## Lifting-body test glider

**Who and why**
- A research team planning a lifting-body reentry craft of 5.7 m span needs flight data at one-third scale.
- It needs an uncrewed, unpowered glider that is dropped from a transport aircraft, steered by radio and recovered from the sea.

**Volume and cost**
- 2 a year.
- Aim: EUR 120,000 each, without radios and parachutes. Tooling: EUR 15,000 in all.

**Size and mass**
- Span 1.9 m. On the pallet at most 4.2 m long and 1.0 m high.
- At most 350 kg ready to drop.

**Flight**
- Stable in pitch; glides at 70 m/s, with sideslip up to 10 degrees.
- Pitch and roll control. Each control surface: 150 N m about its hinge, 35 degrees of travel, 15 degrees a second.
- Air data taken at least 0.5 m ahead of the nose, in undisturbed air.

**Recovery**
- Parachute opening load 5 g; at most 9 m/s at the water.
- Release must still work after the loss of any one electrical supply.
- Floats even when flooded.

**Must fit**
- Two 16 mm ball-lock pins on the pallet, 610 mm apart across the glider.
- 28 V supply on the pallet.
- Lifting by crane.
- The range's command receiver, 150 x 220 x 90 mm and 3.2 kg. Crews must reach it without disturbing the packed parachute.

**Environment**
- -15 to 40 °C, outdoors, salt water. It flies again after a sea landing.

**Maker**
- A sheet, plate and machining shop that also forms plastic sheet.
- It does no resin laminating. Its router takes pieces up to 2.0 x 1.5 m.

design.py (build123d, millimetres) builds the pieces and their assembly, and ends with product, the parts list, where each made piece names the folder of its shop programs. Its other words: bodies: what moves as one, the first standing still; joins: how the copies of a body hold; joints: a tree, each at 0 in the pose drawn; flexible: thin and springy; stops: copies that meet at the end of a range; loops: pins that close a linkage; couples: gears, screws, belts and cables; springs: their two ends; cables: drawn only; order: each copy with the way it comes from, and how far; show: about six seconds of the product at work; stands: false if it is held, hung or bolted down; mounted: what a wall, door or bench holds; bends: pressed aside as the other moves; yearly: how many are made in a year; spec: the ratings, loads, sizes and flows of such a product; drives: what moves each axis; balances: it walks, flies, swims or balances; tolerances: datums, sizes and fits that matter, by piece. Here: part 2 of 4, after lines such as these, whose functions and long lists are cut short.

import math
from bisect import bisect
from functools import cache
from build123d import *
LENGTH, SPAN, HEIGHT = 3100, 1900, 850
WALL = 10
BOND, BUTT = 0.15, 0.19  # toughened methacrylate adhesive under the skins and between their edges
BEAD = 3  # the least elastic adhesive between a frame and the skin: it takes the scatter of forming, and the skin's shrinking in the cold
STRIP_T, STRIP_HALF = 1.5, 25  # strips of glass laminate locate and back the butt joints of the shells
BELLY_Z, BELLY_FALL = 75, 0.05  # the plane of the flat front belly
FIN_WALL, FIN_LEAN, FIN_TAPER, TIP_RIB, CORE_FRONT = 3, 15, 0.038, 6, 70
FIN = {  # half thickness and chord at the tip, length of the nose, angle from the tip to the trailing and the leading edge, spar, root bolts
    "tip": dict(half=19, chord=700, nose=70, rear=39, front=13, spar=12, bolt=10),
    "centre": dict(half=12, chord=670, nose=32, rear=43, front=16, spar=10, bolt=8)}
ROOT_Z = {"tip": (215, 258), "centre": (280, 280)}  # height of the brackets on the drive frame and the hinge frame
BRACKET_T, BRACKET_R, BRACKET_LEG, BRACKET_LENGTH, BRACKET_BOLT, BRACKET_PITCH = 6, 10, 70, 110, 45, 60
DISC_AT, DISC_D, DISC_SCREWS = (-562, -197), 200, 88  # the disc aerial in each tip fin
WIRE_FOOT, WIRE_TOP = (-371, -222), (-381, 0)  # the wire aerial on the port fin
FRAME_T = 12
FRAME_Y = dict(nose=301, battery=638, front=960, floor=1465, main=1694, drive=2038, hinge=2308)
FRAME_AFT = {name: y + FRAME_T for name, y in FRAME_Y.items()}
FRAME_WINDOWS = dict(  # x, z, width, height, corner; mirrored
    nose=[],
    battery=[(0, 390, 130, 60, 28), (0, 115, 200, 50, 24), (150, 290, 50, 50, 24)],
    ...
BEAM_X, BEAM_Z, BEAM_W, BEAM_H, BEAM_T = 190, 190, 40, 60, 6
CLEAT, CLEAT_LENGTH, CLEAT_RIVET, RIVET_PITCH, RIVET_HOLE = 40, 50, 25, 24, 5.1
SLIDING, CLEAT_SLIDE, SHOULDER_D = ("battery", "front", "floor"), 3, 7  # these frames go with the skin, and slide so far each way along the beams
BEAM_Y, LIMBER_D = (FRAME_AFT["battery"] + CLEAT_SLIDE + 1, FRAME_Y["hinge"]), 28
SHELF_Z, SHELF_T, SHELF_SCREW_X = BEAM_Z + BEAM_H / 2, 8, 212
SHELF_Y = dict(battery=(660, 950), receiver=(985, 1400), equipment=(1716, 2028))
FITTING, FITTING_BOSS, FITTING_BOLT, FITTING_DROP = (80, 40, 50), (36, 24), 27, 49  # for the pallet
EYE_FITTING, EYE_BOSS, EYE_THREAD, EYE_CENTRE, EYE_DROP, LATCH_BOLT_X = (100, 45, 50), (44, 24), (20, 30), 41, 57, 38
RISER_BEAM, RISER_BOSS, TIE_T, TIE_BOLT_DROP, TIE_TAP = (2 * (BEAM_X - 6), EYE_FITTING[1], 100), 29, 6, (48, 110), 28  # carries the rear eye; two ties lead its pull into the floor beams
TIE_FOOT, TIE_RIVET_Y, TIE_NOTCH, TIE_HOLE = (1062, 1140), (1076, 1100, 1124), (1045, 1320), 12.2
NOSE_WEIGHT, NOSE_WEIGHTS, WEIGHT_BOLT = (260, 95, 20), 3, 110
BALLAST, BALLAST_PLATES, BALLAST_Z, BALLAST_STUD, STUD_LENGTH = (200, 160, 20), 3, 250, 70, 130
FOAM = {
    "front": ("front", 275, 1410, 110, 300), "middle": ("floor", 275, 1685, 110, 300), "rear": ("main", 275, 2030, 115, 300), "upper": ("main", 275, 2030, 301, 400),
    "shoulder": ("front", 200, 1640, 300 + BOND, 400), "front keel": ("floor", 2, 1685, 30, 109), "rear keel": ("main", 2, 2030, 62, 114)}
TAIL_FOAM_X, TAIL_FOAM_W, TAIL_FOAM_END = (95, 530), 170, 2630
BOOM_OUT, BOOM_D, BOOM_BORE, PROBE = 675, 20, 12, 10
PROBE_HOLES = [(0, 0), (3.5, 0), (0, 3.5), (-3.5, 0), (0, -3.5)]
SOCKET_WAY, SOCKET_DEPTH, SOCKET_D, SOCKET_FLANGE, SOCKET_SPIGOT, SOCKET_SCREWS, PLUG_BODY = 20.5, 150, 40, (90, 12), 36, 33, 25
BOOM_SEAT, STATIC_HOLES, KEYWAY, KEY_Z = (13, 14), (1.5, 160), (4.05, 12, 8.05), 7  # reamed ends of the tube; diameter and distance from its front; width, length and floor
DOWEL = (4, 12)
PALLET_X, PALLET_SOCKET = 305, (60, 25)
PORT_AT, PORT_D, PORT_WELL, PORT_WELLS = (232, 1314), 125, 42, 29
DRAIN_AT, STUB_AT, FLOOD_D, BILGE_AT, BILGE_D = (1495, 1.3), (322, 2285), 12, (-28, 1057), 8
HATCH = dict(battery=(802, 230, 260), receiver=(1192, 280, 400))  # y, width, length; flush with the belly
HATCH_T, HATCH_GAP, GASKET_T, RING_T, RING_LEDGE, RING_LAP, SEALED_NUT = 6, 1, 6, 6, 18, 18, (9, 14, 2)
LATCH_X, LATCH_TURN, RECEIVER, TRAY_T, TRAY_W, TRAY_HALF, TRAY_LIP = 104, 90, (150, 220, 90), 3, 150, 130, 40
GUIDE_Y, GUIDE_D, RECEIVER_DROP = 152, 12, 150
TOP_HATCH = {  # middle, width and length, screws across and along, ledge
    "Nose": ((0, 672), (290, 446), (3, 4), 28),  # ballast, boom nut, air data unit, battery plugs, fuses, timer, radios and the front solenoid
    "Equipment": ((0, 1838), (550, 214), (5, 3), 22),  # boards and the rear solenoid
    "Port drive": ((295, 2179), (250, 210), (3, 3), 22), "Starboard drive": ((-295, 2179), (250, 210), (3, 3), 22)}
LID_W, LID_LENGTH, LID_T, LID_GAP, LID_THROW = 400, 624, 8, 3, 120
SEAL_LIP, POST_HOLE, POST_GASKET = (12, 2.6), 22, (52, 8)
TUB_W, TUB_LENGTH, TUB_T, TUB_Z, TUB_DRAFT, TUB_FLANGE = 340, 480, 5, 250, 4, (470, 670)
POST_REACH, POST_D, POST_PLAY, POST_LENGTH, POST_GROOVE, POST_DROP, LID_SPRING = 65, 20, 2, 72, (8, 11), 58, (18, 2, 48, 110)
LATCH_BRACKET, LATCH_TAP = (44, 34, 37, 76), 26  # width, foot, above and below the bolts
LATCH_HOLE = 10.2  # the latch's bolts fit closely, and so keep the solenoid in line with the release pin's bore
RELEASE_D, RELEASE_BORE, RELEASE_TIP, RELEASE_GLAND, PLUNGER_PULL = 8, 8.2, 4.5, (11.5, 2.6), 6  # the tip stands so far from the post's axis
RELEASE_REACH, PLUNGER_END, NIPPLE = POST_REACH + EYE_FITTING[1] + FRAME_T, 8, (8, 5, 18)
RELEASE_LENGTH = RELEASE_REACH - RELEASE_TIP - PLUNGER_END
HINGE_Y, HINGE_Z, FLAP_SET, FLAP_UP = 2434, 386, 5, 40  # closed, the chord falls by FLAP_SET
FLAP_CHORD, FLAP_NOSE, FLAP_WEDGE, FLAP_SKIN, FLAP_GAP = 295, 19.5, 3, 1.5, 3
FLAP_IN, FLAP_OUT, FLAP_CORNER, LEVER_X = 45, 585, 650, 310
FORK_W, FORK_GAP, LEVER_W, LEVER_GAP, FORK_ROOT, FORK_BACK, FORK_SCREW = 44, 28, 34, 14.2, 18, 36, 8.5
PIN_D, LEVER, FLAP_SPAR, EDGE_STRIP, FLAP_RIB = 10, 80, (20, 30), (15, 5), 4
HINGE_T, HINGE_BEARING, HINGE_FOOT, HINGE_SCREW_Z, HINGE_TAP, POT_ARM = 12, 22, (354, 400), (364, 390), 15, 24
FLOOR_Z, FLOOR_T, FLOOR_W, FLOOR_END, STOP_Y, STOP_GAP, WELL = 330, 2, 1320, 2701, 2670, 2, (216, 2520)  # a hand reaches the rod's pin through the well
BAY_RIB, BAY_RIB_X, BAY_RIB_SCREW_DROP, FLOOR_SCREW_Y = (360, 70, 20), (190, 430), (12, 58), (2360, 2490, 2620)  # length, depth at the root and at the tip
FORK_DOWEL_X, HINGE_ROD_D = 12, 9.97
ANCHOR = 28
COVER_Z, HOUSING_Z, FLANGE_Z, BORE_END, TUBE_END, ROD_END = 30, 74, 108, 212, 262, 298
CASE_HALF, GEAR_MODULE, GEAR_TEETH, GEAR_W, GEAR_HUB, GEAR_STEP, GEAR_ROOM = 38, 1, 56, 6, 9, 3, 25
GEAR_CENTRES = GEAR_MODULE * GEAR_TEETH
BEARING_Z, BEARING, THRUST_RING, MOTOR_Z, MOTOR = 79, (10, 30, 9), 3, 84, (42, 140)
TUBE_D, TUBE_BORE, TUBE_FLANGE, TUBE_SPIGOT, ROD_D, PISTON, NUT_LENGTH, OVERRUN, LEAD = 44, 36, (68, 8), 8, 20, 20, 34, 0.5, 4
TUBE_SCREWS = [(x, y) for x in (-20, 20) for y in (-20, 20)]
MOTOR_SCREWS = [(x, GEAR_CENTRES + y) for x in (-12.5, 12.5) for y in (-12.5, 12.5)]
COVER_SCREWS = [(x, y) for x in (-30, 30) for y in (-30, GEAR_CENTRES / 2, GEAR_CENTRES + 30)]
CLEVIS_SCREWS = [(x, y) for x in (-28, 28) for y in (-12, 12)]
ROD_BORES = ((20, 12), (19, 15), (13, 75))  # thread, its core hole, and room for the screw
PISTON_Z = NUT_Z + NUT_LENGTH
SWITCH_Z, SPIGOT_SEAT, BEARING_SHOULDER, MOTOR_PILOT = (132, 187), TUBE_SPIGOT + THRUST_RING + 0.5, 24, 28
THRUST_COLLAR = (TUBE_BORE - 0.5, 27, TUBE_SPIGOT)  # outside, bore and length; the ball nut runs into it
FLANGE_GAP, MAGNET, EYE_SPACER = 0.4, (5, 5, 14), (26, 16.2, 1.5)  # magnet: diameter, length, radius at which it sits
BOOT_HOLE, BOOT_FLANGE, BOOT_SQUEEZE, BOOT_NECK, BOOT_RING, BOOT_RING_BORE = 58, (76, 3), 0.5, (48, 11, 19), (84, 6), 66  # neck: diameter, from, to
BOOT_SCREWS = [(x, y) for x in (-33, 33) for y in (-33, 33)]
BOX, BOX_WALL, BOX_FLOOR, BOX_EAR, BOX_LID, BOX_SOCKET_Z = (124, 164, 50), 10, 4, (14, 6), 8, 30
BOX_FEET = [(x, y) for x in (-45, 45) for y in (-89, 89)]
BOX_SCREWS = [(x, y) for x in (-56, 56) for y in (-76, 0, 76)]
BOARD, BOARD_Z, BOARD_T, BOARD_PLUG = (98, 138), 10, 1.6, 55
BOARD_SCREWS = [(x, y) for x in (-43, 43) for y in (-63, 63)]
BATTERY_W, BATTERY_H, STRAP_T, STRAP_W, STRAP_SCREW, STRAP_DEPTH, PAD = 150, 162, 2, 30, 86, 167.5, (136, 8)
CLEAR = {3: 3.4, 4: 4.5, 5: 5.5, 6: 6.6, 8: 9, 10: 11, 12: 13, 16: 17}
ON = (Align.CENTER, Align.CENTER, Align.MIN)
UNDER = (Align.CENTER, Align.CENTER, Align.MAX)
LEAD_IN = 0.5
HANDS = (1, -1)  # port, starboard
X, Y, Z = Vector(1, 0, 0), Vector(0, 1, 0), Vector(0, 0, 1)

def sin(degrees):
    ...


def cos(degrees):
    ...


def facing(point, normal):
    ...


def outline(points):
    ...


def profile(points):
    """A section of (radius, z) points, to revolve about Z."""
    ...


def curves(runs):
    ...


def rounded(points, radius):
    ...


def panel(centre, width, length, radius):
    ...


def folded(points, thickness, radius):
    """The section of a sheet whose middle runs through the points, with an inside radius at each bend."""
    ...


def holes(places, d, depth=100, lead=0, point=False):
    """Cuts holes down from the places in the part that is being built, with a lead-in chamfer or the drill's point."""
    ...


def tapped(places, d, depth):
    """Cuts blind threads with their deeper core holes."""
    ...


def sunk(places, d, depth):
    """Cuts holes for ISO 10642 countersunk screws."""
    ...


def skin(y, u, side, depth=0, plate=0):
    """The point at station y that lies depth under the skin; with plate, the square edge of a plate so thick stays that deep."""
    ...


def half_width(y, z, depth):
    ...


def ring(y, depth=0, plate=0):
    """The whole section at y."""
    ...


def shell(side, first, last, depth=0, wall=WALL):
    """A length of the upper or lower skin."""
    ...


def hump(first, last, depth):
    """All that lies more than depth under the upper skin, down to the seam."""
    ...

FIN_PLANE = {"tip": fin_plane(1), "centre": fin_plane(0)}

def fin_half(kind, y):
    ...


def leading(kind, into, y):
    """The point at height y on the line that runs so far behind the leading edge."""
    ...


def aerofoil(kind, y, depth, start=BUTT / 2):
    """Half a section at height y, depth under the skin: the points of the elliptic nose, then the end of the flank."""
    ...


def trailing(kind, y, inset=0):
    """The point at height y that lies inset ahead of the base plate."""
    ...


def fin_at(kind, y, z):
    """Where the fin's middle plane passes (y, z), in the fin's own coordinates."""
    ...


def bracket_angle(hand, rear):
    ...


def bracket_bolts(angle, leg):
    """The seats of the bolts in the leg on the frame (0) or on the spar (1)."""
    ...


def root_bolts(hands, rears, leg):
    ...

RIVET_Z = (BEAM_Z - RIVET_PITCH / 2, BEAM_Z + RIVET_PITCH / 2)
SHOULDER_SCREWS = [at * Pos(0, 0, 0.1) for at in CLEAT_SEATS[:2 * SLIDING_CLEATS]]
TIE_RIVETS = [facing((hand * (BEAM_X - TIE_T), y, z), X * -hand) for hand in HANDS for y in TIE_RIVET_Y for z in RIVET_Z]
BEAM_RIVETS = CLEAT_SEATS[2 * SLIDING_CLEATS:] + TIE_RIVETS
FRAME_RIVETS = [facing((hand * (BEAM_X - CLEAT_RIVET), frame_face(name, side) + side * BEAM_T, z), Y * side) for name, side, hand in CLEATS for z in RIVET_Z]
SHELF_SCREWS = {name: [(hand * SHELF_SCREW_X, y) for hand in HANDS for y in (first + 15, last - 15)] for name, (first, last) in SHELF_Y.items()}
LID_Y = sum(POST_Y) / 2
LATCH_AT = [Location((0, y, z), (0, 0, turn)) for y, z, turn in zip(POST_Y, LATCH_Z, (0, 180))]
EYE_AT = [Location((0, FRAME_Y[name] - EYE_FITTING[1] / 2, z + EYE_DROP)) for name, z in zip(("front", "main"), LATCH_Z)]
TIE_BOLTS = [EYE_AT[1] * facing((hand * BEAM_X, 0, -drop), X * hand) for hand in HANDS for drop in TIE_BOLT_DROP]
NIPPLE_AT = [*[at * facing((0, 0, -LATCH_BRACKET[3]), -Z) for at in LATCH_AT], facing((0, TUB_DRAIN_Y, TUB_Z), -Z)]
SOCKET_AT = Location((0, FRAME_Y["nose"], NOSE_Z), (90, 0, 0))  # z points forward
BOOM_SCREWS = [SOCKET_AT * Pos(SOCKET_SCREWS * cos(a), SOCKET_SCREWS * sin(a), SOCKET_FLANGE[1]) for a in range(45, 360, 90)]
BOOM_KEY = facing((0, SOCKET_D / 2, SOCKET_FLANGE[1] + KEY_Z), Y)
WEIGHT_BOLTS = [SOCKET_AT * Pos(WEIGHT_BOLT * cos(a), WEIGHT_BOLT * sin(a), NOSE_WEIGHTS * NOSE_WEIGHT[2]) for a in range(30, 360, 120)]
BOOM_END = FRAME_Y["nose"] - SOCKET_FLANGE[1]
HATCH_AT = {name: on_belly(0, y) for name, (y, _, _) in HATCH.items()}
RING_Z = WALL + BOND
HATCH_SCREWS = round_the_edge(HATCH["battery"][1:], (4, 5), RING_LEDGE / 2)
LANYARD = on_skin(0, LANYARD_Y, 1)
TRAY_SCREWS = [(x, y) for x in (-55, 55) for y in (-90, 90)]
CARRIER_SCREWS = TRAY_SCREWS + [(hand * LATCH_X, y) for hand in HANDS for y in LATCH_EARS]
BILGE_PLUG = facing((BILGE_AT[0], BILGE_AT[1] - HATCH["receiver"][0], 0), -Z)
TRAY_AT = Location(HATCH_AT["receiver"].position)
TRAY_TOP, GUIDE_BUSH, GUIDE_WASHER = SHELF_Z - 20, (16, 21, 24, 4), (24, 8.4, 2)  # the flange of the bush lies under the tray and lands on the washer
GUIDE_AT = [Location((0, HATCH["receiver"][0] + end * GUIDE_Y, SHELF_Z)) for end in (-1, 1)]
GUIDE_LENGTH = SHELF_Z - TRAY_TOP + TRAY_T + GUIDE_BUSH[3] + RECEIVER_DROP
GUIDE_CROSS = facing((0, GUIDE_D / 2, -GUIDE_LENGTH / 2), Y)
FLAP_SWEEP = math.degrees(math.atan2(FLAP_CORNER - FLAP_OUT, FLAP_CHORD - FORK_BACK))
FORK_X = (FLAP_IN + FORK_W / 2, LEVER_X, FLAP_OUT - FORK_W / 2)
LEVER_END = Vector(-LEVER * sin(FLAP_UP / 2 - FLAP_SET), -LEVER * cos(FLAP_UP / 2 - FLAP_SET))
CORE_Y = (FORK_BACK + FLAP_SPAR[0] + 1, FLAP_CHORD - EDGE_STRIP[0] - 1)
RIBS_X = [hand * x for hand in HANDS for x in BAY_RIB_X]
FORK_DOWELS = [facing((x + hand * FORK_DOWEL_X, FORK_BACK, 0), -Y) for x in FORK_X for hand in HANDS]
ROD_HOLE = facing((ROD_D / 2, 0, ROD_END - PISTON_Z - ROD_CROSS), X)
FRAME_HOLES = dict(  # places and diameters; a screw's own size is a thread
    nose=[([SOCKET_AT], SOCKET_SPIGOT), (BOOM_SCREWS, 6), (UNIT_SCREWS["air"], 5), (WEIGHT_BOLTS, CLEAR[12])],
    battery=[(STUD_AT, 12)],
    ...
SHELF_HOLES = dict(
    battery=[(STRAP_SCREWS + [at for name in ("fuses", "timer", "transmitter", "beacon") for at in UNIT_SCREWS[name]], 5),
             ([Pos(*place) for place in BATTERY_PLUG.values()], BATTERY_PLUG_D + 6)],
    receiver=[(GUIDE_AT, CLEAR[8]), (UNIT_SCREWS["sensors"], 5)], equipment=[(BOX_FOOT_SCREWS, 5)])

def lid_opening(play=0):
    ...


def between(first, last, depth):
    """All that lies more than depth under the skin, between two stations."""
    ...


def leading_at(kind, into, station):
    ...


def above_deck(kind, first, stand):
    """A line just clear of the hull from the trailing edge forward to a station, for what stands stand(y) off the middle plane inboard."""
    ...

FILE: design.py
@cache
def fin_spar(kind):
    """A frame of plate in the fin's middle plane, with a tongue that reaches between the last two frames.."""
    size, under = FIN[kind], -TIP_RIB - 1
    front, rear = FRAME_AFT["drive"] + 2, FRAME_Y["hinge"] - 2
    low = [z - BRACKET_LENGTH / 2 for z in ROOT_Z[kind]]
    edge = [leading_at(kind, 40, front), leading(kind, 40, under), trailing(kind, under, 1), *above_deck(kind, rear, lambda y: size["spar"] / 2),
            fin_at(kind, rear, low[1]), fin_at(kind, front, low[0])]
    if kind == "tip":
        window = [leading_at(kind, 90, 2140), leading(kind, 90, -55), trailing(kind, -55, 40), trailing(kind, -310, 40), fin_at(kind, 2215, 410), fin_at(kind, 2215, 235), fin_at(kind, 2140, 225)]
    else:
        window = [leading_at(kind, 90, 2150), leading(kind, 90, -55), trailing(kind, -55, 45), trailing(kind, -290, 45)]
    bolts = [FIN_PLANE[kind].to_local_coords(at.position) for at in root_bolts([int(kind == "tip")], [0, 1], 1)]
    with BuildPart() as part:
        extrude(rounded(edge, 6), size["spar"] / 2, dir=Z, both=True)
        extrude(rounded(window, 15), size["spar"], dir=Z, both=True, mode=Mode.SUBTRACT)
        holes([(p.X, p.Y, 20) for p in bolts], size["bolt"])
    return part.part


def make_tip_fin_spar():
    return fin_spar("tip")


def make_centre_fin_spar():
    return fin_spar("centre")


def core_section(kind, face):
    """The wedge of foam between spar and skin, as (y, z)."""
    inner = FIN[kind]["spar"] / 2
    return [(y, face * z) for y, z in ((0, inner), (0, fin_half(kind, 0) - FIN_WALL - BOND), (-420, fin_half(kind, -420) - FIN_WALL - BOND), (-420, inner))]


def core_outline(kind):
    first, under = 2150, -TIP_RIB - 1
    edge = [leading_at(kind, CORE_FRONT, first), leading(kind, CORE_FRONT, under), trailing(kind, under, 1), *above_deck(kind, first, lambda y: fin_half(kind, y))]
    with BuildSketch() as sketch:
        add(rounded(edge, 6))
        if kind == "tip":
            with Locations(DISC_AT):
                Circle(DISC_D / 2 + 2, mode=Mode.SUBTRACT)
            with Locations(WIRE_FOOT):
                Circle(12, mode=Mode.SUBTRACT)
    return sketch.sketch


@cache
def fin_core(kind, face):
    with BuildPart() as part:
        extrude(outline([(-1400, y, z) for y, z in core_section(kind, face)]), 1400, dir=X)
        extrude(core_outline(kind), 50, dir=Z, both=True, mode=Mode.INTERSECT)
    return part.part


def make_tip_fin_port_core():
    return fin_core("tip", 1)


def make_tip_fin_starboard_core():
    return fin_core("tip", -1)


def make_centre_fin_port_core():
    return fin_core("centre", 1)


def make_centre_fin_starboard_core():
    return fin_core("centre", -1)


def tip_rib(kind):
    nose = [Vector(p.X, p.Z) for p in aerofoil(kind, 0, FIN_WALL + 0.1)[3:-1]]
    other = [Vector(p.X, -p.Y) for p in nose]
    end = trailing(kind, -TIP_RIB, BUTT).X
    corners = [nose[-1], Vector(end, nose[-1].Y), Vector(end, -nose[-1].Y), other[-1]]
    with BuildPart() as part:
        extrude(Face(Wire(curves([nose, *zip(corners, corners[1:]), other, (other[0], nose[0])]))), TIP_RIB, dir=Z)
    return part.part


def make_tip_fin_rib():
    return tip_rib("tip")


def make_centre_fin_rib():
    return tip_rib("centre")


def bracket_line(angle):
    way = Vector(cos(angle), sin(angle))
    heel = Vector(BRACKET_T / 2 / math.tan(math.radians(angle / 2)), BRACKET_T / 2)
    return [heel + X * (BRACKET_LEG - heel.X), heel, heel + way * (BRACKET_LEG - heel.X)]


def fin_bracket(angle, bolt):
    with BuildPart() as part:
        extrude(folded(bracket_line(angle), BRACKET_T, BRACKET_R), BRACKET_LENGTH / 2, both=True)
        holes([at * Pos(0, 0, 1) for leg in (0, 1) for at in bracket_bolts(angle, leg)], CLEAR[bolt], 10)
    return part.part


def make_front_fin_bracket():
    return fin_bracket(bracket_angle(1, 0), 10)


def make_rear_fin_bracket():
    return fin_bracket(bracket_angle(1, 1), 10)


def make_centre_fin_bracket():
    return fin_bracket(90, 8)


# ================================================================ skeleton

def lining(name):
    """How deep the face lies to which a frame is bonded: the skin, or the strip behind a cross joint."""
    return WALL + (BOND + STRIP_T) * (name in ("nose", "main"))


def frame(name):
    """A frame lies in its own XY with y up the vehicle; z points forward."""
    middle = FRAME_Y[name] + FRAME_T / 2
    section = lambda depth: Plane.XZ.offset(-middle).location.inverse() * ring(middle, depth, FRAME_T)
    rivets = [at for at in FRAME_RIVETS if abs(at.position.Y - middle) < 2 * FRAME_T]
    with BuildPart() as part:
        with BuildSketch() as sketch:
            add(section(lining(name) + BEAD))
            if name == "battery":  # the nose hatch's ring passes over it
                with Locations((0, 300)):
                    Rectangle(TOP_HATCH["Nose"][1][0] + 2 * RING_LAP + 2, HEIGHT, align=(Align.CENTER, Align.MIN), mode=Mode.SUBTRACT)
                add(section(RING_Z + RING_T + 0.5))
            if name == "floor":
                with Locations((0, TUB_Z - BOND)):
                    Rectangle(SPAN, HEIGHT, align=(Align.CENTER, Align.MIN), mode=Mode.SUBTRACT)
            for x, z, width, height, corner in FRAME_WINDOWS[name]:
                with Locations(*{(x, z), (-x, z)}):
                    RectangleRounded(width, height, corner, mode=Mode.SUBTRACT)
            if name not in ("nose", "hinge"):  # bilge water runs through to the drain plug
                with Locations((0, skin(middle, 0, -1, lining(name) + BEAD).Z)):
                    Circle(LIMBER_D / 2, mode=Mode.SUBTRACT)
            if FRAME_Y["battery"] < FRAME_Y[name] < FRAME_Y["hinge"]:
                with Locations(*[(hand * (BEAM_X + BEAM_W / 2), BEAM_Z) for hand in HANDS]):
                    RectangleRounded(BEAM_W + 2, BEAM_H + 2, 2, mode=Mode.SUBTRACT)
        extrude(sketch.sketch, FRAME_T, dir=Z)
        for places, d in FRAME_HOLES[name] + [(rivets, RIVET_HOLE)] * bool(rivets):
            holes([(at.position.X, at.position.Z, FRAME_T) for at in places], d)
    return part.part


def make_nose_frame():
    return frame("nose")


def make_battery_frame():
    return frame("battery")


def make_front_frame():
    return frame("front")


def make_floor_frame():
    return frame("floor")


def make_main_frame():
    return frame("main")


def make_drive_frame():
    return frame("drive")


def make_hinge_frame():
    return frame("hinge")


def make_bead(name):
    """The adhesive round a frame, as it cures between the square edge and the sloping skin."""
    first, last = FRAME_Y[name], FRAME_AFT[name]
    middle = (first + last) / 2
    with BuildPart() as part:
        add(between(first, last, lining(name)))
        extrude(ring(middle, lining(name) + BEAD, FRAME_T), FRAME_T, dir=Y, both=True, mode=Mode.SUBTRACT)
        if name == "battery":
            with Locations((0, middle, 300)):
                Box(TOP_HATCH["Nose"][1][0] + 2 * RING_LAP + 2, 2 * FRAME_T, HEIGHT, align=ON, mode=Mode.SUBTRACT)
        if name == "floor":
            with Locations((0, middle, TUB_Z - BOND)):
                Box(SPAN, 2 * FRAME_T, HEIGHT, align=ON, mode=Mode.SUBTRACT)
    return part.part


def make_floor_beam():
    """A channel along y with its back at x = 0; both flanges are tapped, so that it serves either side."""
    first, last = BEAM_Y
    on_back = lambda places: [facing((-1, at.position.Y, at.position.Z - BEAM_Z), -X) for at in places if at.position.X > 0]
    with BuildPart() as part:
        with BuildSketch(Plane.XZ.offset(-last)):
            Rectangle(BEAM_W, BEAM_H, align=(Align.MIN, Align.CENTER))
            with Locations((BEAM_T, 0)):
                Rectangle(BEAM_W, BEAM_H - 2 * BEAM_T, align=(Align.MIN, Align.CENTER), mode=Mode.SUBTRACT)
        extrude(amount=last - first)
        holes(on_back(BEAM_RIVETS), RIVET_HOLE, 15)
        holes(on_back(SHOULDER_SCREWS), 5, 15)
        holes([(x - BEAM_X, y, BEAM_H) for screws in SHELF_SCREWS.values() for x, y in screws if x > 0], 6)
    return part.part


def cleat_holes(leg, across):
    return [facing(leg * CLEAT_RIVET + Z * (z - BEAM_Z), -across) for z in RIVET_Z]


def cleat(sliding):
    """Its x leg lies on the frame, its y leg on the beam."""
    with BuildPart() as part:
        extrude(outline([(0, 0), (CLEAT, 0), (CLEAT, BEAM_T), (BEAM_T, BEAM_T), (BEAM_T, CLEAT), (0, CLEAT)]), CLEAT_LENGTH / 2, both=True)
        holes(cleat_holes(X, Y) + cleat_holes(Y, X) * (not sliding), RIVET_HOLE, 10)
        if sliding:
            with BuildSketch(Plane.YZ):
                with Locations(*[(CLEAT_RIVET, z - BEAM_Z) for z in RIVET_Z]):
                    SlotCenterToCenter(2 * CLEAT_SLIDE, SHOULDER_D + 0.1)
            extrude(amount=BEAM_T, mode=Mode.SUBTRACT)
    return part.part


def make_cleat():
    return cleat(False)


def make_sliding_cleat():
    return cleat(True)


def shelf(name):
    first, last = SHELF_Y[name]
    with BuildPart() as part:
        with BuildSketch():
            with Locations((0, (first + last) / 2)):
                RectangleRounded(2 * (BEAM_X + BEAM_W), last - first, 8)
            if name == "receiver":  # the ties pass here
                with Locations(*[(hand * (BEAM_X + BEAM_W), sum(TIE_NOTCH) / 2) for hand in HANDS]):
                    RectangleRounded(2 * (BEAM_W + TIE_T + 4), TIE_NOTCH[1] - TIE_NOTCH[0], 8, mode=Mode.SUBTRACT)
        extrude(amount=SHELF_T)
        holes([(x, y, SHELF_T) for x, y in SHELF_SCREWS[name]], CLEAR[6])
        for places, d in SHELF_HOLES[name]:
            holes([(at.position.X, at.position.Y, SHELF_T) for at in places], d)
    return part.part


def make_battery_shelf():
    return shelf("battery")


def make_receiver_bridge():
    return shelf("receiver")


def make_equipment_shelf():
    return shelf("equipment")


def make_load_fitting():
    """Takes a pallet socket on its boss."""
    with BuildPart() as part:
        with BuildSketch(Plane.XY.offset(-FITTING_BOSS[1])):
            RectangleRounded(*FITTING[:2], 3)
        extrude(amount=-FITTING[2])
        Cylinder(FITTING_BOSS[0] / 2, FITTING_BOSS[1], align=UNDER)
        tapped([(0, 0, 0)], 16, 30)
        holes([facing((hand * FITTING_BOLT, -FITTING[1] / 2, -FITTING_DROP), -Y) for hand in HANDS], CLEAR[10])
    return part.part


def eye_block(size, boss):
    """Takes an eye on its boss; the latch's bolts and its release pin pass through."""
    with BuildPart() as part:
        with Locations((0, 0, -boss)):
            Box(*size, align=UNDER)
        Cylinder(EYE_BOSS[0] / 2, boss, align=UNDER)
        tapped([(0, 0, 0)], EYE_THREAD[0], EYE_THREAD[1] + 4)
        holes([eye_cross(hand * LATCH_BOLT_X) for hand in HANDS], LATCH_HOLE)
        holes([eye_cross(0)], CLEAR[RELEASE_D])
    return part.part


def eye_cross(x):
    return facing((x, -EYE_FITTING[1] / 2, -EYE_DROP), -Y)


def make_eye_fitting():
    with BuildPart() as part:
        add(eye_block(EYE_FITTING, EYE_BOSS[1]))
        holes([eye_cross(0)], 16, 13)  # M16 x 1.5 for the solenoid
        holes([eye_cross(0)], 14.5, 16, point=True)
    return part.part


def make_riser_beam():
    with BuildPart() as part:
        add(eye_block(RISER_BEAM, RISER_BOSS))
        tapped([EYE_AT[1].inverse() * at * Pos(0, 0, -TIE_T) for at in TIE_BOLTS], 12, TIE_TAP)
    return part.part


def make_riser_tie():
    """x runs aft and y up, from the floor beam's back to the end of the riser beam."""
    front, rear, high = FRAME_Y["main"] - RISER_BEAM[1], FRAME_Y["main"] - 1, EYE_AT[1].position.Z - RISER_BOSS
    low, foot = high - RISER_BEAM[2], (BEAM_Z - BEAM_H / 2, BEAM_Z + BEAM_H / 2)
    with BuildPart() as part:
        extrude(rounded([(TIE_FOOT[0], foot[0]), (TIE_FOOT[1], foot[0]), (front, low), (rear, low), (rear, high), (front, high), (TIE_FOOT[0], foot[1])], 8), TIE_T / 2, both=True)
        for places, d in ((TIE_RIVETS, RIVET_HOLE), (TIE_BOLTS, TIE_HOLE)):
            holes([(at.position.Y, at.position.Z, TIE_T) for at in places if at.position.X > 0], d)
    return part.part


def make_nose_weight():
    with BuildPart() as part:
        add(sleeve(*NOSE_WEIGHT))
        holes([SOCKET_AT.inverse() * at for at in WEIGHT_BOLTS], CLEAR[12])
    return part.part


def make_ballast_plate():
    with BuildPart() as part:
        with BuildSketch():
            RectangleRounded(*BALLAST[:2], 12)
        extrude(amount=BALLAST[2])
        holes([(hand * BALLAST_STUD, 0, BALLAST[2]) for hand in HANDS], CLEAR[12])
    return part.part


def foam_section(name):
    frame_name, inner, last, low, high = FOAM[name]
    first = FRAME_AFT[frame_name] + BOND
    reach = lambda y: round(min(half_width(y, z, WALL + 4) for z in (low, high)))
    return [(inner, first), (reach(first), first), (reach(last), last), (inner, last)]


def foam_block(name):
    with BuildPart() as part:
        extrude(outline(foam_section(name)), (FOAM[name][4] - FOAM[name][3]) / 2, both=True)
    return part.part


def make_front_flotation_block():
    return foam_block("front")


def make_middle_flotation_block():
    return foam_block("middle")


def make_rear_flotation_block():
    return foam_block("rear")


def make_upper_flotation_block():
    return foam_block("upper")


def make_shoulder_flotation_block():
    return foam_block("shoulder")


def make_front_keel_flotation_block():
    return foam_block("front keel")


def make_rear_keel_flotation_block():
    return foam_block("rear keel")


def tail_foam_section():
    ends = (FRAME_AFT["hinge"] + 5, TAIL_FOAM_END)
    return [(y, round(skin(y, 0, -1, WALL + 2).Z)) for y in ends] + [(y, FLOOR_Z - BOND) for y in ends[::-1]]


def make_tail_flotation_block():
    with BuildPart() as part:
        extrude(outline([(0, y, z) for y, z in tail_foam_section()]), TAIL_FOAM_W / 2, both=True)
    return part.part


def make_flap_bay_floor():
    first = FRAME_AFT["hinge"] + 1
    with BuildPart() as part:
        with BuildSketch():
            add(panel((0, (first + FLOOR_END) / 2), FLOOR_W, FLOOR_END - first, 8))
            with Locations(*[(hand * LEVER_X, first) for hand in HANDS]):
                RectangleRounded(WELL[0], 2 * (WELL[1] - first), 15, mode=Mode.SUBTRACT)
        extrude(amount=FLOOR_T, dir=Z)
        holes([(x, y, FLOOR_T) for x in RIBS_X for y in FLOOR_SCREW_Y], CLEAR[5])
        holes([(x, STOP_Y, FLOOR_T) for x in RIBS_X], CLEAR[6])
    return part.part


def on_bay_rib(y):
    return facing((y - FRAME_AFT["hinge"], 0, 0), Y)


def make_bay_rib():
    """Screwed to the hinge frame, it carries the floor and a stop bolt; x runs aft, y up."""
    length, root, tip = BAY_RIB
    with BuildPart() as part:
        extrude(outline([(0, 0), (0, -root), (25, -root), (length - 25, -tip), (length, -tip), (length, 0)]), FRAME_T / 2, both=True)
        tapped([facing((0, -drop, 0), -X) for drop in BAY_RIB_SCREW_DROP], 6, HINGE_TAP)
        tapped([on_bay_rib(y) for y in FLOOR_SCREW_Y], 5, 12)
        holes([on_bay_rib(STOP_Y)], 6)
    return part.part


# ================================================================ boom; each piece points forward along its z

def make_boom_socket():
    """The plug sits in the reamed seat; the stock tube has room in the way to it."""
    flange, barrel = SOCKET_FLANGE[1], SOCKET_FLANGE[1] + SOCKET_DEPTH
    spigot, way, seat = SOCKET_SPIGOT / 2 - 0.15, SOCKET_WAY / 2, flange + PLUG_BODY - 1
    with BuildPart() as part:
        revolve(profile([(CLEAR[16] / 2, -FRAME_T), (spigot - 1, -FRAME_T), (spigot, 1 - FRAME_T), (spigot, 0), (SOCKET_FLANGE[0] / 2, 0), (SOCKET_FLANGE[0] / 2, flange),
                         (SOCKET_D / 2, flange), (SOCKET_D / 2, barrel - 1), (SOCKET_D / 2 - 1, barrel), (way + 1, barrel), (way, barrel - 1), (way, seat), (BOOM_D / 2, seat - 0.15),
                         (BOOM_D / 2, flange + 0.6), (9.75, flange + 0.6), (9.75, flange), (CLEAR[16] / 2, flange)]), Axis.Z)
        holes([SOCKET_AT.inverse() * at for at in BOOM_SCREWS], CLEAR[6], flange)
        holes([BOOM_KEY], DOWEL[0], SOCKET_D / 2)
    return part.part


BOOM_TUBE = BOOM_OUT - PROBE + BOOM_END - PLUG_BODY
TUBE_ENDS = [facing((0, 0, 0), -Z), facing((0, 0, BOOM_TUBE), Z)]
STATIC_AT = [Rot(Z=a) * facing((BOOM_D / 2, 0, BOOM_TUBE - STATIC_HOLES[1]), X) for a in range(45, 360, 90)]


def make_boom_tube():
    """Its bore, round the five lines, carries the static pressure."""
    with BuildPart() as part:
        add(sleeve(BOOM_D, BOOM_BORE, BOOM_TUBE))
        holes(TUBE_ENDS, *BOOM_SEAT, point=True)
        holes(STATIC_AT, STATIC_HOLES[0], BOOM_D / 2)
    return part.part


def make_boom_plug():
    """Brazed into the tube."""
    stud, spigot, body = SOCKET_FLANGE[1] + FRAME_T + 22, BOOM_SEAT[0] / 2 - 0.04, BOOM_D / 2 - 0.03
    with BuildPart() as part:
        revolve(profile([(4.5, -stud), (6.7, -stud), (8, 1.3 - stud), (8, -4), (6.6, -4), (6.6, 0), (body - 1, 0), (body, 1), (body, PLUG_BODY),
                         (spigot, PLUG_BODY), (spigot, PLUG_BODY + 11.5), (spigot - 0.5, PLUG_BODY + 12), (4.5, PLUG_BODY + 12)]), Axis.Z)
        with BuildSketch(Plane.ZX.offset(KEYWAY[2])):
            SlotOverall(2 * KEYWAY[1], KEYWAY[0])
        extrude(amount=BOOM_D, mode=Mode.SUBTRACT)
    return part.part


def make_probe_tip():
    """A five-hole probe: total pressure, angle of attack and sideslip. A jig holds its holes square to the plug's keyway while both are brazed."""
    spigot = BOOM_SEAT[0] / 2 - 0.04
    with BuildPart() as part:
        revolve(profile([(0, -8), (spigot - 0.5, -8), (spigot, -7.5), (spigot, 0), (BOOM_D / 2, 0), (BOOM_D / 2, PROBE - 7.5), (2.5, PROBE), (0, PROBE)]), Axis.Z)
        holes([(x, y, PROBE) for x, y in PROBE_HOLES], 2.5)
    return part.part


# ================================================================ belly

def make_pallet_socket():
    """Takes the pallet's 16 mm pin, whose balls lock in the groove."""
    radius, height = PALLET_SOCKET[0] / 2, PALLET_SOCKET[1]
    with BuildPart() as part:
        revolve(profile([(0, 19), (8, 19), (8, 15), (10, 15), (10, 11), (8, 11), (8, 6), (14, 0), (radius - 1, 0), (radius, 1), (radius, WALL - 1), (19, WALL - 1), (19, height), (6.6, height), (6.6, height + 4),
                         (8, height + 4), (8, height + 22.7), (6.7, height + 24), (0, height + 24)]), Axis.Z)
        holes([facing((hand * 22, 0, 0), -Z) for hand in HANDS], 6, 4, point=True)
    return part.part


def make_service_port():
    """Its two wells hold the pull-away socket and the separation switch."""
    with BuildPart() as part:
        revolve(profile([(0, 0), (PORT_D / 2 - 1, 0), (PORT_D / 2, 1), (PORT_D / 2, RING_Z), (PORT_D / 2 + 7.5, RING_Z), (PORT_D / 2 + 7.5, RING_Z + 12), (0, RING_Z + 12)]), Axis.Z)
        wells = [facing((hand * PORT_WELLS, 0, 0), -Z) for hand in HANDS]
        holes(wells, PORT_WELL, 12)
        holes(wells, 16)
    return part.part


def hatch_frame(name, outer, thickness):
    _, width, length = HATCH[name]
    with BuildPart() as part:
        with BuildSketch():
            RectangleRounded(width + 2 * outer, length + 2 * outer, 20 + outer)
            RectangleRounded(width - 2 * RING_LEDGE, length - 2 * RING_LEDGE, 6, mode=Mode.SUBTRACT)
        extrude(amount=thickness)
        if name == "battery":
            holes([(x, y, thickness) for x, y in HATCH_SCREWS], SEALED_NUT[0] + 0.2)
    return part.part


def make_battery_hatch_ring():
    return hatch_frame("battery", RING_LAP, RING_T)


def make_receiver_hatch_ring():
    return hatch_frame("receiver", RING_LAP, RING_T)


def make_battery_hatch_gasket():
    return hatch_frame("battery", -HATCH_GAP, GASKET_T)


def make_receiver_hatch_gasket():
    return hatch_frame("receiver", -HATCH_GAP, GASKET_T)


def hatch(name, screws):
    _, width, length = HATCH[name]
    with BuildPart() as part:
        with BuildSketch():
            RectangleRounded(width - 2 * HATCH_GAP, length - 2 * HATCH_GAP, 20 - HATCH_GAP)
        extrude(amount=HATCH_T)
        sunk([facing((x, y, 0), -Z) for x, y in screws], 5, HATCH_T)
        if name == "receiver":
            holes([(hand * LATCH_X, 0, HATCH_T) for hand in HANDS], 18.4)
            holes([BILGE_PLUG], BILGE_D, HATCH_T)
    return part.part


def make_battery_hatch():
    return hatch("battery", HATCH_SCREWS)


def make_receiver_hatch():
    return hatch("receiver", CARRIER_SCREWS)


def tray_line():
    """The middle of the tray's sheet as (y, z): its floor lies on the hatch, its ends stand upright."""
    floor = lambda y: (HATCH_T + TRAY_T / 2) * math.hypot(1, BELLY_FALL) - BELLY_FALL * y
    lip = TRAY_TOP - TRAY_T / 2 - TRAY_AT.position.Z
    return [(-TRAY_HALF - TRAY_LIP, lip), (-TRAY_HALF, lip), (-TRAY_HALF, floor(-TRAY_HALF)), (TRAY_HALF, floor(TRAY_HALF)), (TRAY_HALF, lip), (TRAY_HALF + TRAY_LIP, lip)]

def make_receiver_tray():
    with BuildPart() as part:
        extrude(Plane.YZ * folded(tray_line(), TRAY_T, TRAY_T), TRAY_W / 2, both=True)
        holes([TRAY_AT.inverse() * HATCH_AT["receiver"] * Pos(x, y, 15) for x, y in TRAY_SCREWS], CLEAR[5], 10)
        holes([TRAY_AT.inverse() * at for at in GUIDE_AT], GUIDE_BUSH[0] + 0.2, 30)
    return part.part


def make_guide_rod():
    with BuildPart() as part:
        Cylinder(GUIDE_D / 2, GUIDE_LENGTH, align=UNDER)
        chamfer(part.edges().filter_by(GeomType.CIRCLE), LEAD_IN)
        tapped([(0, 0, 0), facing((0, 0, -GUIDE_LENGTH), -Z)], 8, 18)
        holes([GUIDE_CROSS], 4, GUIDE_D)  # for a tommy bar
    return part.part


def strap_line():
    side, low = (BATTERY_W + STRAP_T) / 2 + 0.2, -STRAP_DEPTH - STRAP_T / 2
    return [(-STRAP_SCREW - 8, -STRAP_T / 2), (-side, -STRAP_T / 2), (-side, low), (side, low), (side, -STRAP_T / 2), (STRAP_SCREW + 8, -STRAP_T / 2)]


def make_battery_strap():
    with BuildPart() as part:
        extrude(Plane.XZ * folded(strap_line(), STRAP_T, STRAP_T), STRAP_W / 2, both=True)
        holes([(hand * STRAP_SCREW, 0, 1) for hand in HANDS], CLEAR[5], 5)
    return part.part


def make_battery_pad():
    with BuildPart() as part:
        extrude(panel((0, 0), PAD[0], STRAP_W, 3), PAD[1])
    return part.part


# ================================================================ parachute bay

LID_STOCK = (LID_Y - LID_LENGTH / 2 - 30, LID_Y + LID_LENGTH / 2 + 30)


def make_parachute_lid():
    """Thinner than the hull, so that it can be pressed down on its seal while the release pins go in."""
    with BuildPart() as part:
        add(shell(1, *LID_STOCK, wall=LID_T))
        with Locations((0, LID_Y)):
            Box(LID_W, LID_LENGTH, HEIGHT, align=ON, mode=Mode.INTERSECT)
        for at in LATCH_AT:
            with Locations(at * Pos(0, 0, POST_DROP + 3)):
                Cylinder(POST_D / 2, 30, align=UNDER, mode=Mode.SUBTRACT)
                Cone(0, POST_D / 2 + 8, POST_D / 2 + 8, align=UNDER, mode=Mode.SUBTRACT)
        sunk([LANYARD], 6, 15)
    return part.part


def make_lid_seal():
    """Fills the gap round the lid, where ice would lock it, and lies on the tub's flange. Its hollow lip is drawn solid."""
    with BuildPart() as lid:
        with Locations((0, LID_Y)):
            Box(LID_W, LID_LENGTH, HEIGHT, align=ON)
        add(hump(*LID_STOCK, LID_T), mode=Mode.SUBTRACT)
    with BuildPart() as part:
        add(shell(1, *LID_STOCK, wall=LID_T + SEAL_LIP[1]))
        extrude(lid_opening(0.1), HEIGHT, dir=Z, mode=Mode.INTERSECT)
        extrude(panel((0, LID_Y), LID_W - 2 * SEAL_LIP[0], LID_LENGTH - 2 * SEAL_LIP[0], 5), HEIGHT, dir=Z, mode=Mode.SUBTRACT)
        add(lid.part.solids().sort_by(Axis.Z)[-1], mode=Mode.SUBTRACT)
    return part.part


def bucket(grow):
    """The room in the tub, larger all round by grow."""
    draft, rise = math.tan(math.radians(TUB_DRAFT)), 300
    with BuildPart() as part:
        for z in (-grow, rise):
            wider = (z - 245) * draft + grow / cos(TUB_DRAFT)
            with BuildSketch(Plane.XY.offset(TUB_Z + TUB_T + z)):
                with Locations((0, LID_Y)):
                    RectangleRounded(TUB_W + 2 * wider, TUB_LENGTH + 2 * wider, 55 + wider)
        loft(ruled=True)
        fillet(part.edges().group_by(Axis.Z)[0], 20 + grow)
    return part.part


def tub_plug(depth, width, length):
    """What lies above the tub, grown by depth: the room in it and the space over its flange."""
    with BuildPart() as part:
        with Locations((0, LID_Y, 400)):
            Box(width, length, 170, align=ON)
        add(hump(LID_Y - TUB_FLANGE[1] / 2 - 30, LID_Y + TUB_FLANGE[1] / 2 + 30, WALL + BOND + depth), mode=Mode.SUBTRACT)
        add(bucket(depth))
        rim = [e for e in part.edges() if abs(e.center().X) < TUB_W / 2 + 20 and abs(e.center().Y - LID_Y) < TUB_LENGTH / 2 + 20 and e.bounding_box().min.Z > 450]
        fillet(rim, 12 - depth)
    return part.part


def make_parachute_tub():
    with BuildPart() as part:
        add(tub_plug(TUB_T, *TUB_FLANGE))
        add(tub_plug(0, TUB_FLANGE[0] + 10, TUB_FLANGE[1] + 10), mode=Mode.SUBTRACT)
        holes([at * Pos(0, 0, POST_DROP) for at in LATCH_AT], POST_HOLE, 30)
        holes(NIPPLE_AT[2:], NIPPLE[0], 2 * TUB_T)
    return part.part


LATCH_FOOT = facing((0, -POST_REACH, 0), -Y)


def make_latch_bracket():
    """Holds the lid's spring and guides the release pin; its bore is sealed from the hull, and drains through a hose."""
    width, foot, above, below = LATCH_BRACKET
    half = [(EYE_FITTING[0] / 2, -POST_REACH), (EYE_FITTING[0] / 2, foot - POST_REACH), (width / 2, foot - POST_REACH), (width / 2, 20)]
    with BuildPart() as part:
        with BuildSketch(Plane.XY.offset(-below)) as sketch:
            add(outline(half + [(-x, y) for x, y in half[::-1]]))
            fillet(sketch.vertices().filter_by(lambda v: abs(v.X) < width / 2 + 1), 11)
        extrude(amount=above + below, dir=Z)
        holes([(0, 0, above)], POST_D, above + POST_LENGTH - POST_DROP + LID_SPRING[2], LEAD_IN)
        holes([facing((0, 0, -below), -Z)], NIPPLE[0], 20)
        tapped([facing((hand * LATCH_BOLT_X, -POST_REACH, 0), -Y) for hand in HANDS], 10, LATCH_TAP)
        holes([LATCH_FOOT], RELEASE_BORE, POST_REACH)
        holes([LATCH_FOOT], *RELEASE_GLAND)
    return part.part


def make_post_gasket():
    """Squeezed between the bracket and the tub's flange."""
    length, thickness = POST_GASKET
    with BuildPart() as part:
        extrude(panel((0, 20 - length / 2), LATCH_BRACKET[0], length, 11), thickness)
        holes([(0, 0, thickness)], POST_HOLE)
    return part.part


def make_release_pin():
    """The solenoid's plunger is screwed into it by the knob, with thread lock. Its end is square, so it holds at any angle."""
    with BuildPart() as part:
        Cylinder(RELEASE_D / 2, RELEASE_LENGTH, align=UNDER)
        chamfer(part.edges().filter_by(GeomType.CIRCLE), LEAD_IN)
        tapped([(0, 0, 0)], 5, 10)
    return part.part


GROOVE_Z, GROOVE_CORNER = -POST_DROP - RELEASE_D / 2 - 0.03, 0.5


def make_lid_post():
    """Its groove is wider than the release pin, and its shank has play in the bracket."""
    neck, shank, groove = POST_D / 2 - 0.1, (POST_D - POST_PLAY) / 2, POST_GROOVE[0] / 2
    with BuildPart() as part:
        revolve(profile([(0, 0), (POST_D / 2 + 4.3, 0), (POST_D / 2 + 4.3, -0.6), (neck, -5), (neck, -LID_T - 2), (shank, -LID_T - 3), (shank, GROOVE_Z + POST_GROOVE[1]), (groove, GROOVE_Z + POST_GROOVE[1]),
                         (groove, GROOVE_Z), (shank, GROOVE_Z), (shank, 1 - POST_LENGTH), (shank - 1, -POST_LENGTH), (0, -POST_LENGTH)]), Axis.Z)
        fillet([edge for edge in part.edges().filter_by(GeomType.CIRCLE) if abs(edge.radius - groove) < 0.01], GROOVE_CORNER)
    return part.part


def make_lid_spring():
    outer, wire, fitted, _ = LID_SPRING
    return sleeve(outer, outer - 2 * wire, fitted)


# ================================================================ flaps: x along the hinge, y along the chord

def flap_half(y, depth=0):
    return (FLAP_NOSE - depth - y * sin(FLAP_WEDGE)) / cos(FLAP_WEDGE)


def flap_section(end, depth=0):
    radius = FLAP_NOSE - depth
    tangent = Vector(sin(FLAP_WEDGE), cos(FLAP_WEDGE)) * radius
    with BuildSketch() as sketch:
        with BuildLine():
            ThreePointArc(tangent, (-radius, 0), (tangent.X, -tangent.Y))
            Polyline(tangent, (end, flap_half(end, depth)), (end, -flap_half(end, depth)), (tangent.X, -tangent.Y))
        make_face()
    return sketch.sketch


def flap_edge(y, inset=0):
    return FLAP_OUT + (y - FORK_BACK) * math.tan(math.radians(FLAP_SWEEP)) - inset / cos(FLAP_SWEEP)


def flap_notches():
    return [(x - width / 2 - 0.5, x + width / 2 + 0.5) for x, width in zip(FORK_X, (FORK_W, LEVER_W, FORK_W))]


def make_flap_skin():
    """One sheet, rolled round the nose; the same piece, turned over, serves the other side."""
    with BuildPart() as part:
        extrude(Plane.YZ * flap_section(FLAP_CHORD), FLAP_CORNER + 5, dir=X)
        extrude(Plane.YZ * flap_section(FLAP_CHORD + 1, FLAP_SKIN), FLAP_CORNER + 5, dir=X, mode=Mode.SUBTRACT)
        plan = [(FLAP_IN, -30), (FLAP_OUT, -30), (FLAP_OUT, FORK_BACK), (flap_edge(FLAP_CHORD + 1), FLAP_CHORD + 1), (FLAP_IN, FLAP_CHORD + 1)]
        extrude(outline(plan), 30, both=True, mode=Mode.INTERSECT)
        for first, last in flap_notches():
            with Locations(((first + last) / 2, FORK_BACK + 0.5)):
                Box(last - first, 80, 60, align=(Align.CENTER, Align.MAX, Align.CENTER), mode=Mode.SUBTRACT)
    return part.part


def make_flap_spar():
    with BuildPart() as part:
        with Locations((FLAP_IN, FORK_BACK)):
            Box(FLAP_OUT - FLAP_IN, *FLAP_SPAR, align=(Align.MIN, Align.MIN, Align.CENTER))
        holes([facing((x, FORK_BACK, z), -Y) for x in FORK_X for z in (-FORK_SCREW, FORK_SCREW)], 8)
        holes(FORK_DOWELS, DOWEL[0])
    return part.part


def flap_core_section():
    return [(y, face * flap_half(y, FLAP_SKIN + 0.1)) for y, face in zip((*CORE_Y, *CORE_Y[::-1]), (-1, -1, 1, 1))]


CORE_AT = Pos(FLAP_IN + FLAP_RIB + BOND, CORE_Y[0] + 1, -flap_half(CORE_Y[0] + 1, FLAP_SKIN + 0.1)) * Rot(X=FLAP_WEDGE)
CORE_LENGTH, CORE_W = 536.5, CORE_Y[1] - CORE_Y[0] - 1
CORE_H = 2 * flap_half(CORE_Y[0] + 1, FLAP_SKIN + 0.1) * cos(FLAP_WEDGE) / cos(2 * FLAP_WEDGE)


def make_flap_core():
    """It lies on its lower face."""
    with BuildPart() as part:
        Box(FLAP_CORNER, CORE_W, CORE_H, align=Align.MIN)
        split(bisect_by=Plane((0, 0, CORE_H), z_dir=(0, sin(2 * FLAP_WEDGE), cos(2 * FLAP_WEDGE))), keep=Keep.BOTTOM)
        split(bisect_by=Plane((CORE_LENGTH, 0, 0), z_dir=(cos(FLAP_SWEEP), -sin(FLAP_SWEEP), 0)), keep=Keep.BOTTOM)
    return part.part


def make_flap_rib():
    with BuildPart() as part:
        extrude(outline([(y - CORE_Y[0], z) for y, z in flap_core_section()]), FLAP_RIB, dir=Z)
    return part.part


def make_flap_edge_strip():
    ends = (FLAP_CHORD - EDGE_STRIP[0], FLAP_CHORD)
    with BuildPart() as part:
        extrude(outline([(flap_edge(y), y) for y in ends] + [(FLAP_IN, y) for y in ends[::-1]]), EDGE_STRIP[1] / 2, both=True)
    return part.part


def fork(width, gap, lever):
    with BuildPart() as part:
        with BuildSketch(Plane.YZ) as sketch:
            add(flap_section(FORK_BACK))
            if lever:
                way = LEVER_END.normalized()
                lean = (FLAP_NOSE - 16) / LEVER
                sides = [way * lean + Vector(-way.Y, way.X) * (side * math.sqrt(1 - lean ** 2)) for side in (1, -1)]
                add(outline([sides[0] * FLAP_NOSE, sides[1] * FLAP_NOSE, LEVER_END + sides[1] * 16, LEVER_END + sides[0] * 16]))
                with Locations(LEVER_END):
                    Circle(16)
                fillet(sketch.vertices().sort_by_distance((FORK_ROOT - 3, -FLAP_NOSE))[0], 8.5)
        extrude(amount=width / 2, both=True)
        with Locations((0, FORK_ROOT)):
            Box(gap, 100, 300, align=(Align.CENTER, Align.MAX, Align.CENTER), mode=Mode.SUBTRACT)
        holes([facing((hand * width / 2, p.X, p.Y), X * hand) for p in [Vector()] + [LEVER_END] * lever for hand in HANDS], PIN_D, lead=LEAD_IN)
        seats = [facing((0, FORK_ROOT, z), -Y) for z in (-FORK_SCREW, FORK_SCREW)]
        holes(seats, CLEAR[8], FORK_BACK)
        holes(seats, 13.5, 8)
        holes([facing((hand * FORK_DOWEL_X, FORK_BACK, 0), Y) for hand in HANDS], DOWEL[0], DOWEL[1] / 2 + 2, point=True)
        if lever:
            holes([facing(((width + gap) / 4, -30, 0), -Y)], 5, 30)
    return part.part


def make_hinge_fork():
    return fork(FORK_W, FORK_GAP, False)


def make_lever_fork():
    return fork(LEVER_W, LEVER_GAP, True)


def make_hinge_bracket():
    """x runs aft to the hinge at the origin, y up."""
    foot = FRAME_AFT["hinge"] - HINGE_Y
    with BuildPart() as part:
        with BuildSketch() as sketch:
            add(outline([(foot, HINGE_FOOT[0] - HINGE_Z), (foot + 25, HINGE_FOOT[0] - HINGE_Z), (-30, -10), (0, -10), (0, 10), (-30, 10), (foot + 25, HINGE_FOOT[1] - HINGE_Z), (foot, HINGE_FOOT[1] - HINGE_Z)]))
            Circle(16)
            fillet(sketch.vertices().filter_by(lambda v: -31 < v.X < -5), 8.5)
        extrude(amount=HINGE_T / 2, both=True)
        holes([(0, 0, HINGE_T / 2)], HINGE_BEARING, lead=LEAD_IN)
        holes([(-POT_ARM, 0, HINGE_T)], 3)
        tapped([facing((foot, z - HINGE_Z, 0), -X) for z in HINGE_SCREW_Z], 6, HINGE_TAP)
    return part.part


# ================================================================ flap actuator: z runs along it

def case_outline():
    return panel((0, GEAR_CENTRES / 2), 2 * CASE_HALF, 2 * CASE_HALF + GEAR_CENTRES, 8)


def make_gear_housing():
    height = FLANGE_Z - HOUSING_Z
    with BuildPart() as part:
        extrude(case_outline(), height)
        holes([(0, 0, height)], TUBE_D, SPIGOT_SEAT, 2 * LEAD_IN)
        holes([(0, 0, height - SPIGOT_SEAT)], BEARING[1], FLANGE_Z - BEARING_Z - SPIGOT_SEAT, LEAD_IN)
        holes([(0, 0, height)], BEARING_SHOULDER)
        holes([(0, GEAR_CENTRES, height)], MOTOR[0] + 1, FLANGE_Z - MOTOR_Z)
        holes([(0, GEAR_CENTRES, MOTOR_Z - HOUSING_Z)], MOTOR_PILOT, lead=LEAD_IN)
        holes([(x, y, height) for x, y in COVER_SCREWS], CLEAR[5])
        holes([(x, y, MOTOR_Z - HOUSING_Z) for x, y in MOTOR_SCREWS], CLEAR[4])
        tapped([(x, y, height) for x, y in TUBE_SCREWS], 5, 10)
    return part.part


def make_gear_cover():
    height = HOUSING_Z - COVER_Z
    with BuildPart() as part:
        extrude(case_outline(), height)
        with BuildSketch(Plane.XY.offset(height)) as room:
            with Locations((0, 0), (0, GEAR_CENTRES)):
                Circle(GEAR_CENTRES / 2 + 3)
            fillet(room.vertices().filter_by(lambda v: abs(v.Y - GEAR_CENTRES / 2) < 1), 3)
        extrude(amount=-GEAR_ROOM, mode=Mode.SUBTRACT)
        holes([(0, 0, height)], 10)
        tapped([(x, y, height) for x, y in COVER_SCREWS], 5, 12)
    return part.part


@cache
def make_spur_gear():
    pitch, pressure = GEAR_CENTRES / 2, math.radians(20)
    base, root, tip = pitch * math.cos(pressure), pitch - 1.25 * GEAR_MODULE, pitch + GEAR_MODULE
    involute = lambda r: math.sqrt(r * r - base * base) / base - math.acos(base / r)
    half = lambda r: math.degrees((math.pi * GEAR_MODULE - 0.1) / 4 / pitch + involute(pitch) - involute(r))
    point = lambda tooth, r, side: Vector(r, 0).rotate(Axis.Z, 360 * tooth / GEAR_TEETH + side * half(r))
    with BuildPart() as part:
        flanks = [Edge.make_three_point_arc(*[point(tooth, r, side) for r in (root, pitch, tip)]) for tooth in range(GEAR_TEETH) for side in (-1, 1)]
        lands = [Edge.make_line(point(tooth, r, 1), point(tooth + step, r, -1)) for tooth in range(GEAR_TEETH) for r, step in ((tip, 0), (root, 1))]
        extrude(Face(Wire(flanks + lands)), GEAR_W, dir=Z)
        Cylinder(11, GEAR_W + GEAR_HUB, align=ON)
        Cylinder(7.5, GEAR_W + GEAR_HUB + GEAR_STEP, align=ON)
        fillet([edge for edge in part.edges() if edge.is_closed and (round(edge.radius, 1), round(edge.arc_center.Z)) in ((11, GEAR_W), (7.5, GEAR_W + GEAR_HUB))], 1)
        holes([(0, 0, GEAR_W + GEAR_HUB + GEAR_STEP)], BEARING[0], lead=LEAD_IN)
        holes([facing((11, 0, GEAR_W + GEAR_HUB / 2), X)], 4, 11)
    return part.part


def make_thrust_ring():
    """Leads the clamp of the tube's spigot in to the bearings; its collar stands in the tube and keeps it from dishing."""
    outside_d, bore, length = THRUST_COLLAR
    end = THRUST_RING + length
    with BuildPart() as part:
        add(stepped((TUBE_D - 0.5, THRUST_RING), (outside_d, length), bore=BEARING_SHOULDER))
        chamfer(part.edges().filter_by(GeomType.CIRCLE).group_by(Axis.Z)[-1].sort_by(SortBy.RADIUS)[-1], LEAD_IN)
        holes([(0, 0, end)], bore, length, LEAD_IN)
    return part.part


def make_eye_spacer():
    """Fills the fork beside a rod end, which then can't roll under the screw's torque."""
    return sleeve(*EYE_SPACER)


def make_actuator_tube():
    """Its flange stays clear of the housing, so that its spigot clamps the bearings."""
    zero = FLANGE_Z
    outer, flange, end, stop, spigot = TUBE_D / 2, TUBE_FLANGE[1], TUBE_END - zero, BORE_END - zero, -TUBE_SPIGOT
    fit = outer - 0.02
    with BuildPart() as part:
        revolve(profile([(TUBE_BORE / 2 + 0.5, spigot), (fit - 0.7, spigot), (fit, spigot + 1.2), (fit, -5), (outer - 1.55, -5), (outer - 1.55, -2.5), (fit, -2.5), (fit, FLANGE_GAP),
                         (TUBE_FLANGE[0] / 2, FLANGE_GAP), (TUBE_FLANGE[0] / 2, flange), (outer, flange), (outer, end - 1), (outer - 1, end),
                         (14.5, end), (14, end - 0.5), (14, end - 6), (12.5, end - 6), (12, end - 6.5), (12, end - 31), (10.5, end - 31), (10.5, stop), (TUBE_BORE / 2, stop), (TUBE_BORE / 2, spigot + 0.5)]), Axis.Z)
        holes([(x, y, flange) for x, y in TUBE_SCREWS], CLEAR[5], flange)
    return part.part


def make_push_rod():
    """Its piston takes the ball nut on an M20 x 1 thread with thread lock, and carries the magnet for the limit switches."""
    piston, rod, end = TUBE_BORE / 2 - 0.04, ROD_D / 2 - 0.02, ROD_END - PISTON_Z
    with BuildPart() as part:
        revolve(profile([(0, 0), (piston - 0.5, 0), (piston, 0.5), (piston, PISTON - 0.5), (piston - 0.5, PISTON), (rod, PISTON), (rod, end - 2), (rod - 0.8, end), (0, end)]), Axis.Z)
        for d, depth in ROD_BORES:
            holes([facing((0, 0, 0), -Z)], d, depth)
        tapped([(0, 0, end)], 10, 20)
        holes([facing((0, -MAGNET[2], 0), -Z)], MAGNET[0] + 0.1, MAGNET[1] + 0.2, point=True)
        holes([ROD_HOLE], 4, ROD_D)  # a tommy bar holds it while the rod end is locked
    return part.part


def make_anchor_clevis():
    with BuildPart() as part:
        with BuildSketch(Plane.XY.offset(-ANCHOR)):
            RectangleRounded(76, 40, 5)
        extrude(amount=12)
        with BuildSketch(Plane.XY.offset(12 - ANCHOR)):
            Rectangle(LEVER_W, 40)
            Rectangle(LEVER_GAP, 40, mode=Mode.SUBTRACT)
        extrude(amount=ANCHOR + 2)
        holes([facing((hand * LEVER_W / 2, 0, 0), X * hand) for hand in HANDS], PIN_D, lead=LEAD_IN)
        holes([(x, y, 12 - ANCHOR) for x, y in CLEVIS_SCREWS], CLEAR[6])
    return part.part


def make_boot_ring():
    """Screwed hard to the wet side of the hinge frame; its recess sets the squeeze of the boot's flange."""
    side, thickness = BOOT_RING
    with BuildPart() as part:
        extrude(panel((0, 0), side, side, 8), thickness)
        holes([(0, 0, thickness)], BOOT_RING_BORE)
        holes([facing((0, 0, 0), -Z)], BOOT_FLANGE[0] + 2, BOOT_FLANGE[1] - BOOT_SQUEEZE)
        holes([(x, y, thickness) for x, y in BOOT_SCREWS], CLEAR[4])
    return part.part


def make_clevis_pin():
    shank, groove = PIN_D / 2 - 0.015, -LEVER_W - 0.2
    with BuildPart() as part:
        revolve(profile([(0, 3), (7, 3), (7.5, 2.5), (7.5, 0), (shank, 0), (shank, groove), (4, groove), (4, groove - 1.1), (shank, groove - 1.1),
                         (shank, groove - 3), (shank - 0.8, groove - 3.8), (0, groove - 3.8)]), Axis.Z)
    return part.part


# ================================================================ electronics boxes

def make_electronics_box():
    length, width, height = BOX
    with BuildPart() as part:
        with BuildSketch():
            RectangleRounded(length, width + 2 * BOX_EAR[0], 8)
        extrude(amount=BOX_EAR[1])
        with BuildSketch(Plane.XY.offset(BOX_EAR[1])):
            RectangleRounded(length, width, 8)
        extrude(amount=height - BOX_EAR[1])
        with BuildSketch(Plane.XY.offset(BOARD_Z)):
            RectangleRounded(length - 2 * BOX_WALL, width - 2 * BOX_WALL, 8.5)
        extrude(amount=height, mode=Mode.SUBTRACT)
        with BuildSketch(Plane.XY.offset(BOX_FLOOR)) as well:
            Rectangle(length - 2 * BOX_WALL - 2, 2 * BOARD_SCREWS[-1][1] - 10)
            Rectangle(2 * BOARD_SCREWS[-1][0] - 10, width - 2 * BOX_WALL - 2)
            fillet(well.vertices().filter_by(lambda v: abs(v.X) > 40 or abs(v.Y) > 60), 8.5)
        extrude(amount=BOARD_Z, mode=Mode.SUBTRACT)
        holes([(x, y, BOX_EAR[1]) for x, y in BOX_FEET], CLEAR[5])
        tapped([(x, y, height) for x, y in BOX_SCREWS], 4, 9)
        tapped([(x, y, BOARD_Z) for x, y in BOARD_SCREWS], 3, 5.5)
        holes([facing((0, end * width / 2, BOX_SOCKET_Z), Y * end) for end in (-1, 1)], 24, BOX_WALL + 1)
    return part.part


def box_cover(thickness, window):
    with BuildPart() as part:
        with BuildSketch():
            RectangleRounded(*BOX[:2], 8)
            if window:
                RectangleRounded(BOX[0] - 2 * BOX_WALL - 4, BOX[1] - 2 * BOX_WALL - 4, 6, mode=Mode.SUBTRACT)
        extrude(amount=thickness)
        holes([(x, y, thickness) for x, y in BOX_SCREWS], CLEAR[4])
    return part.part
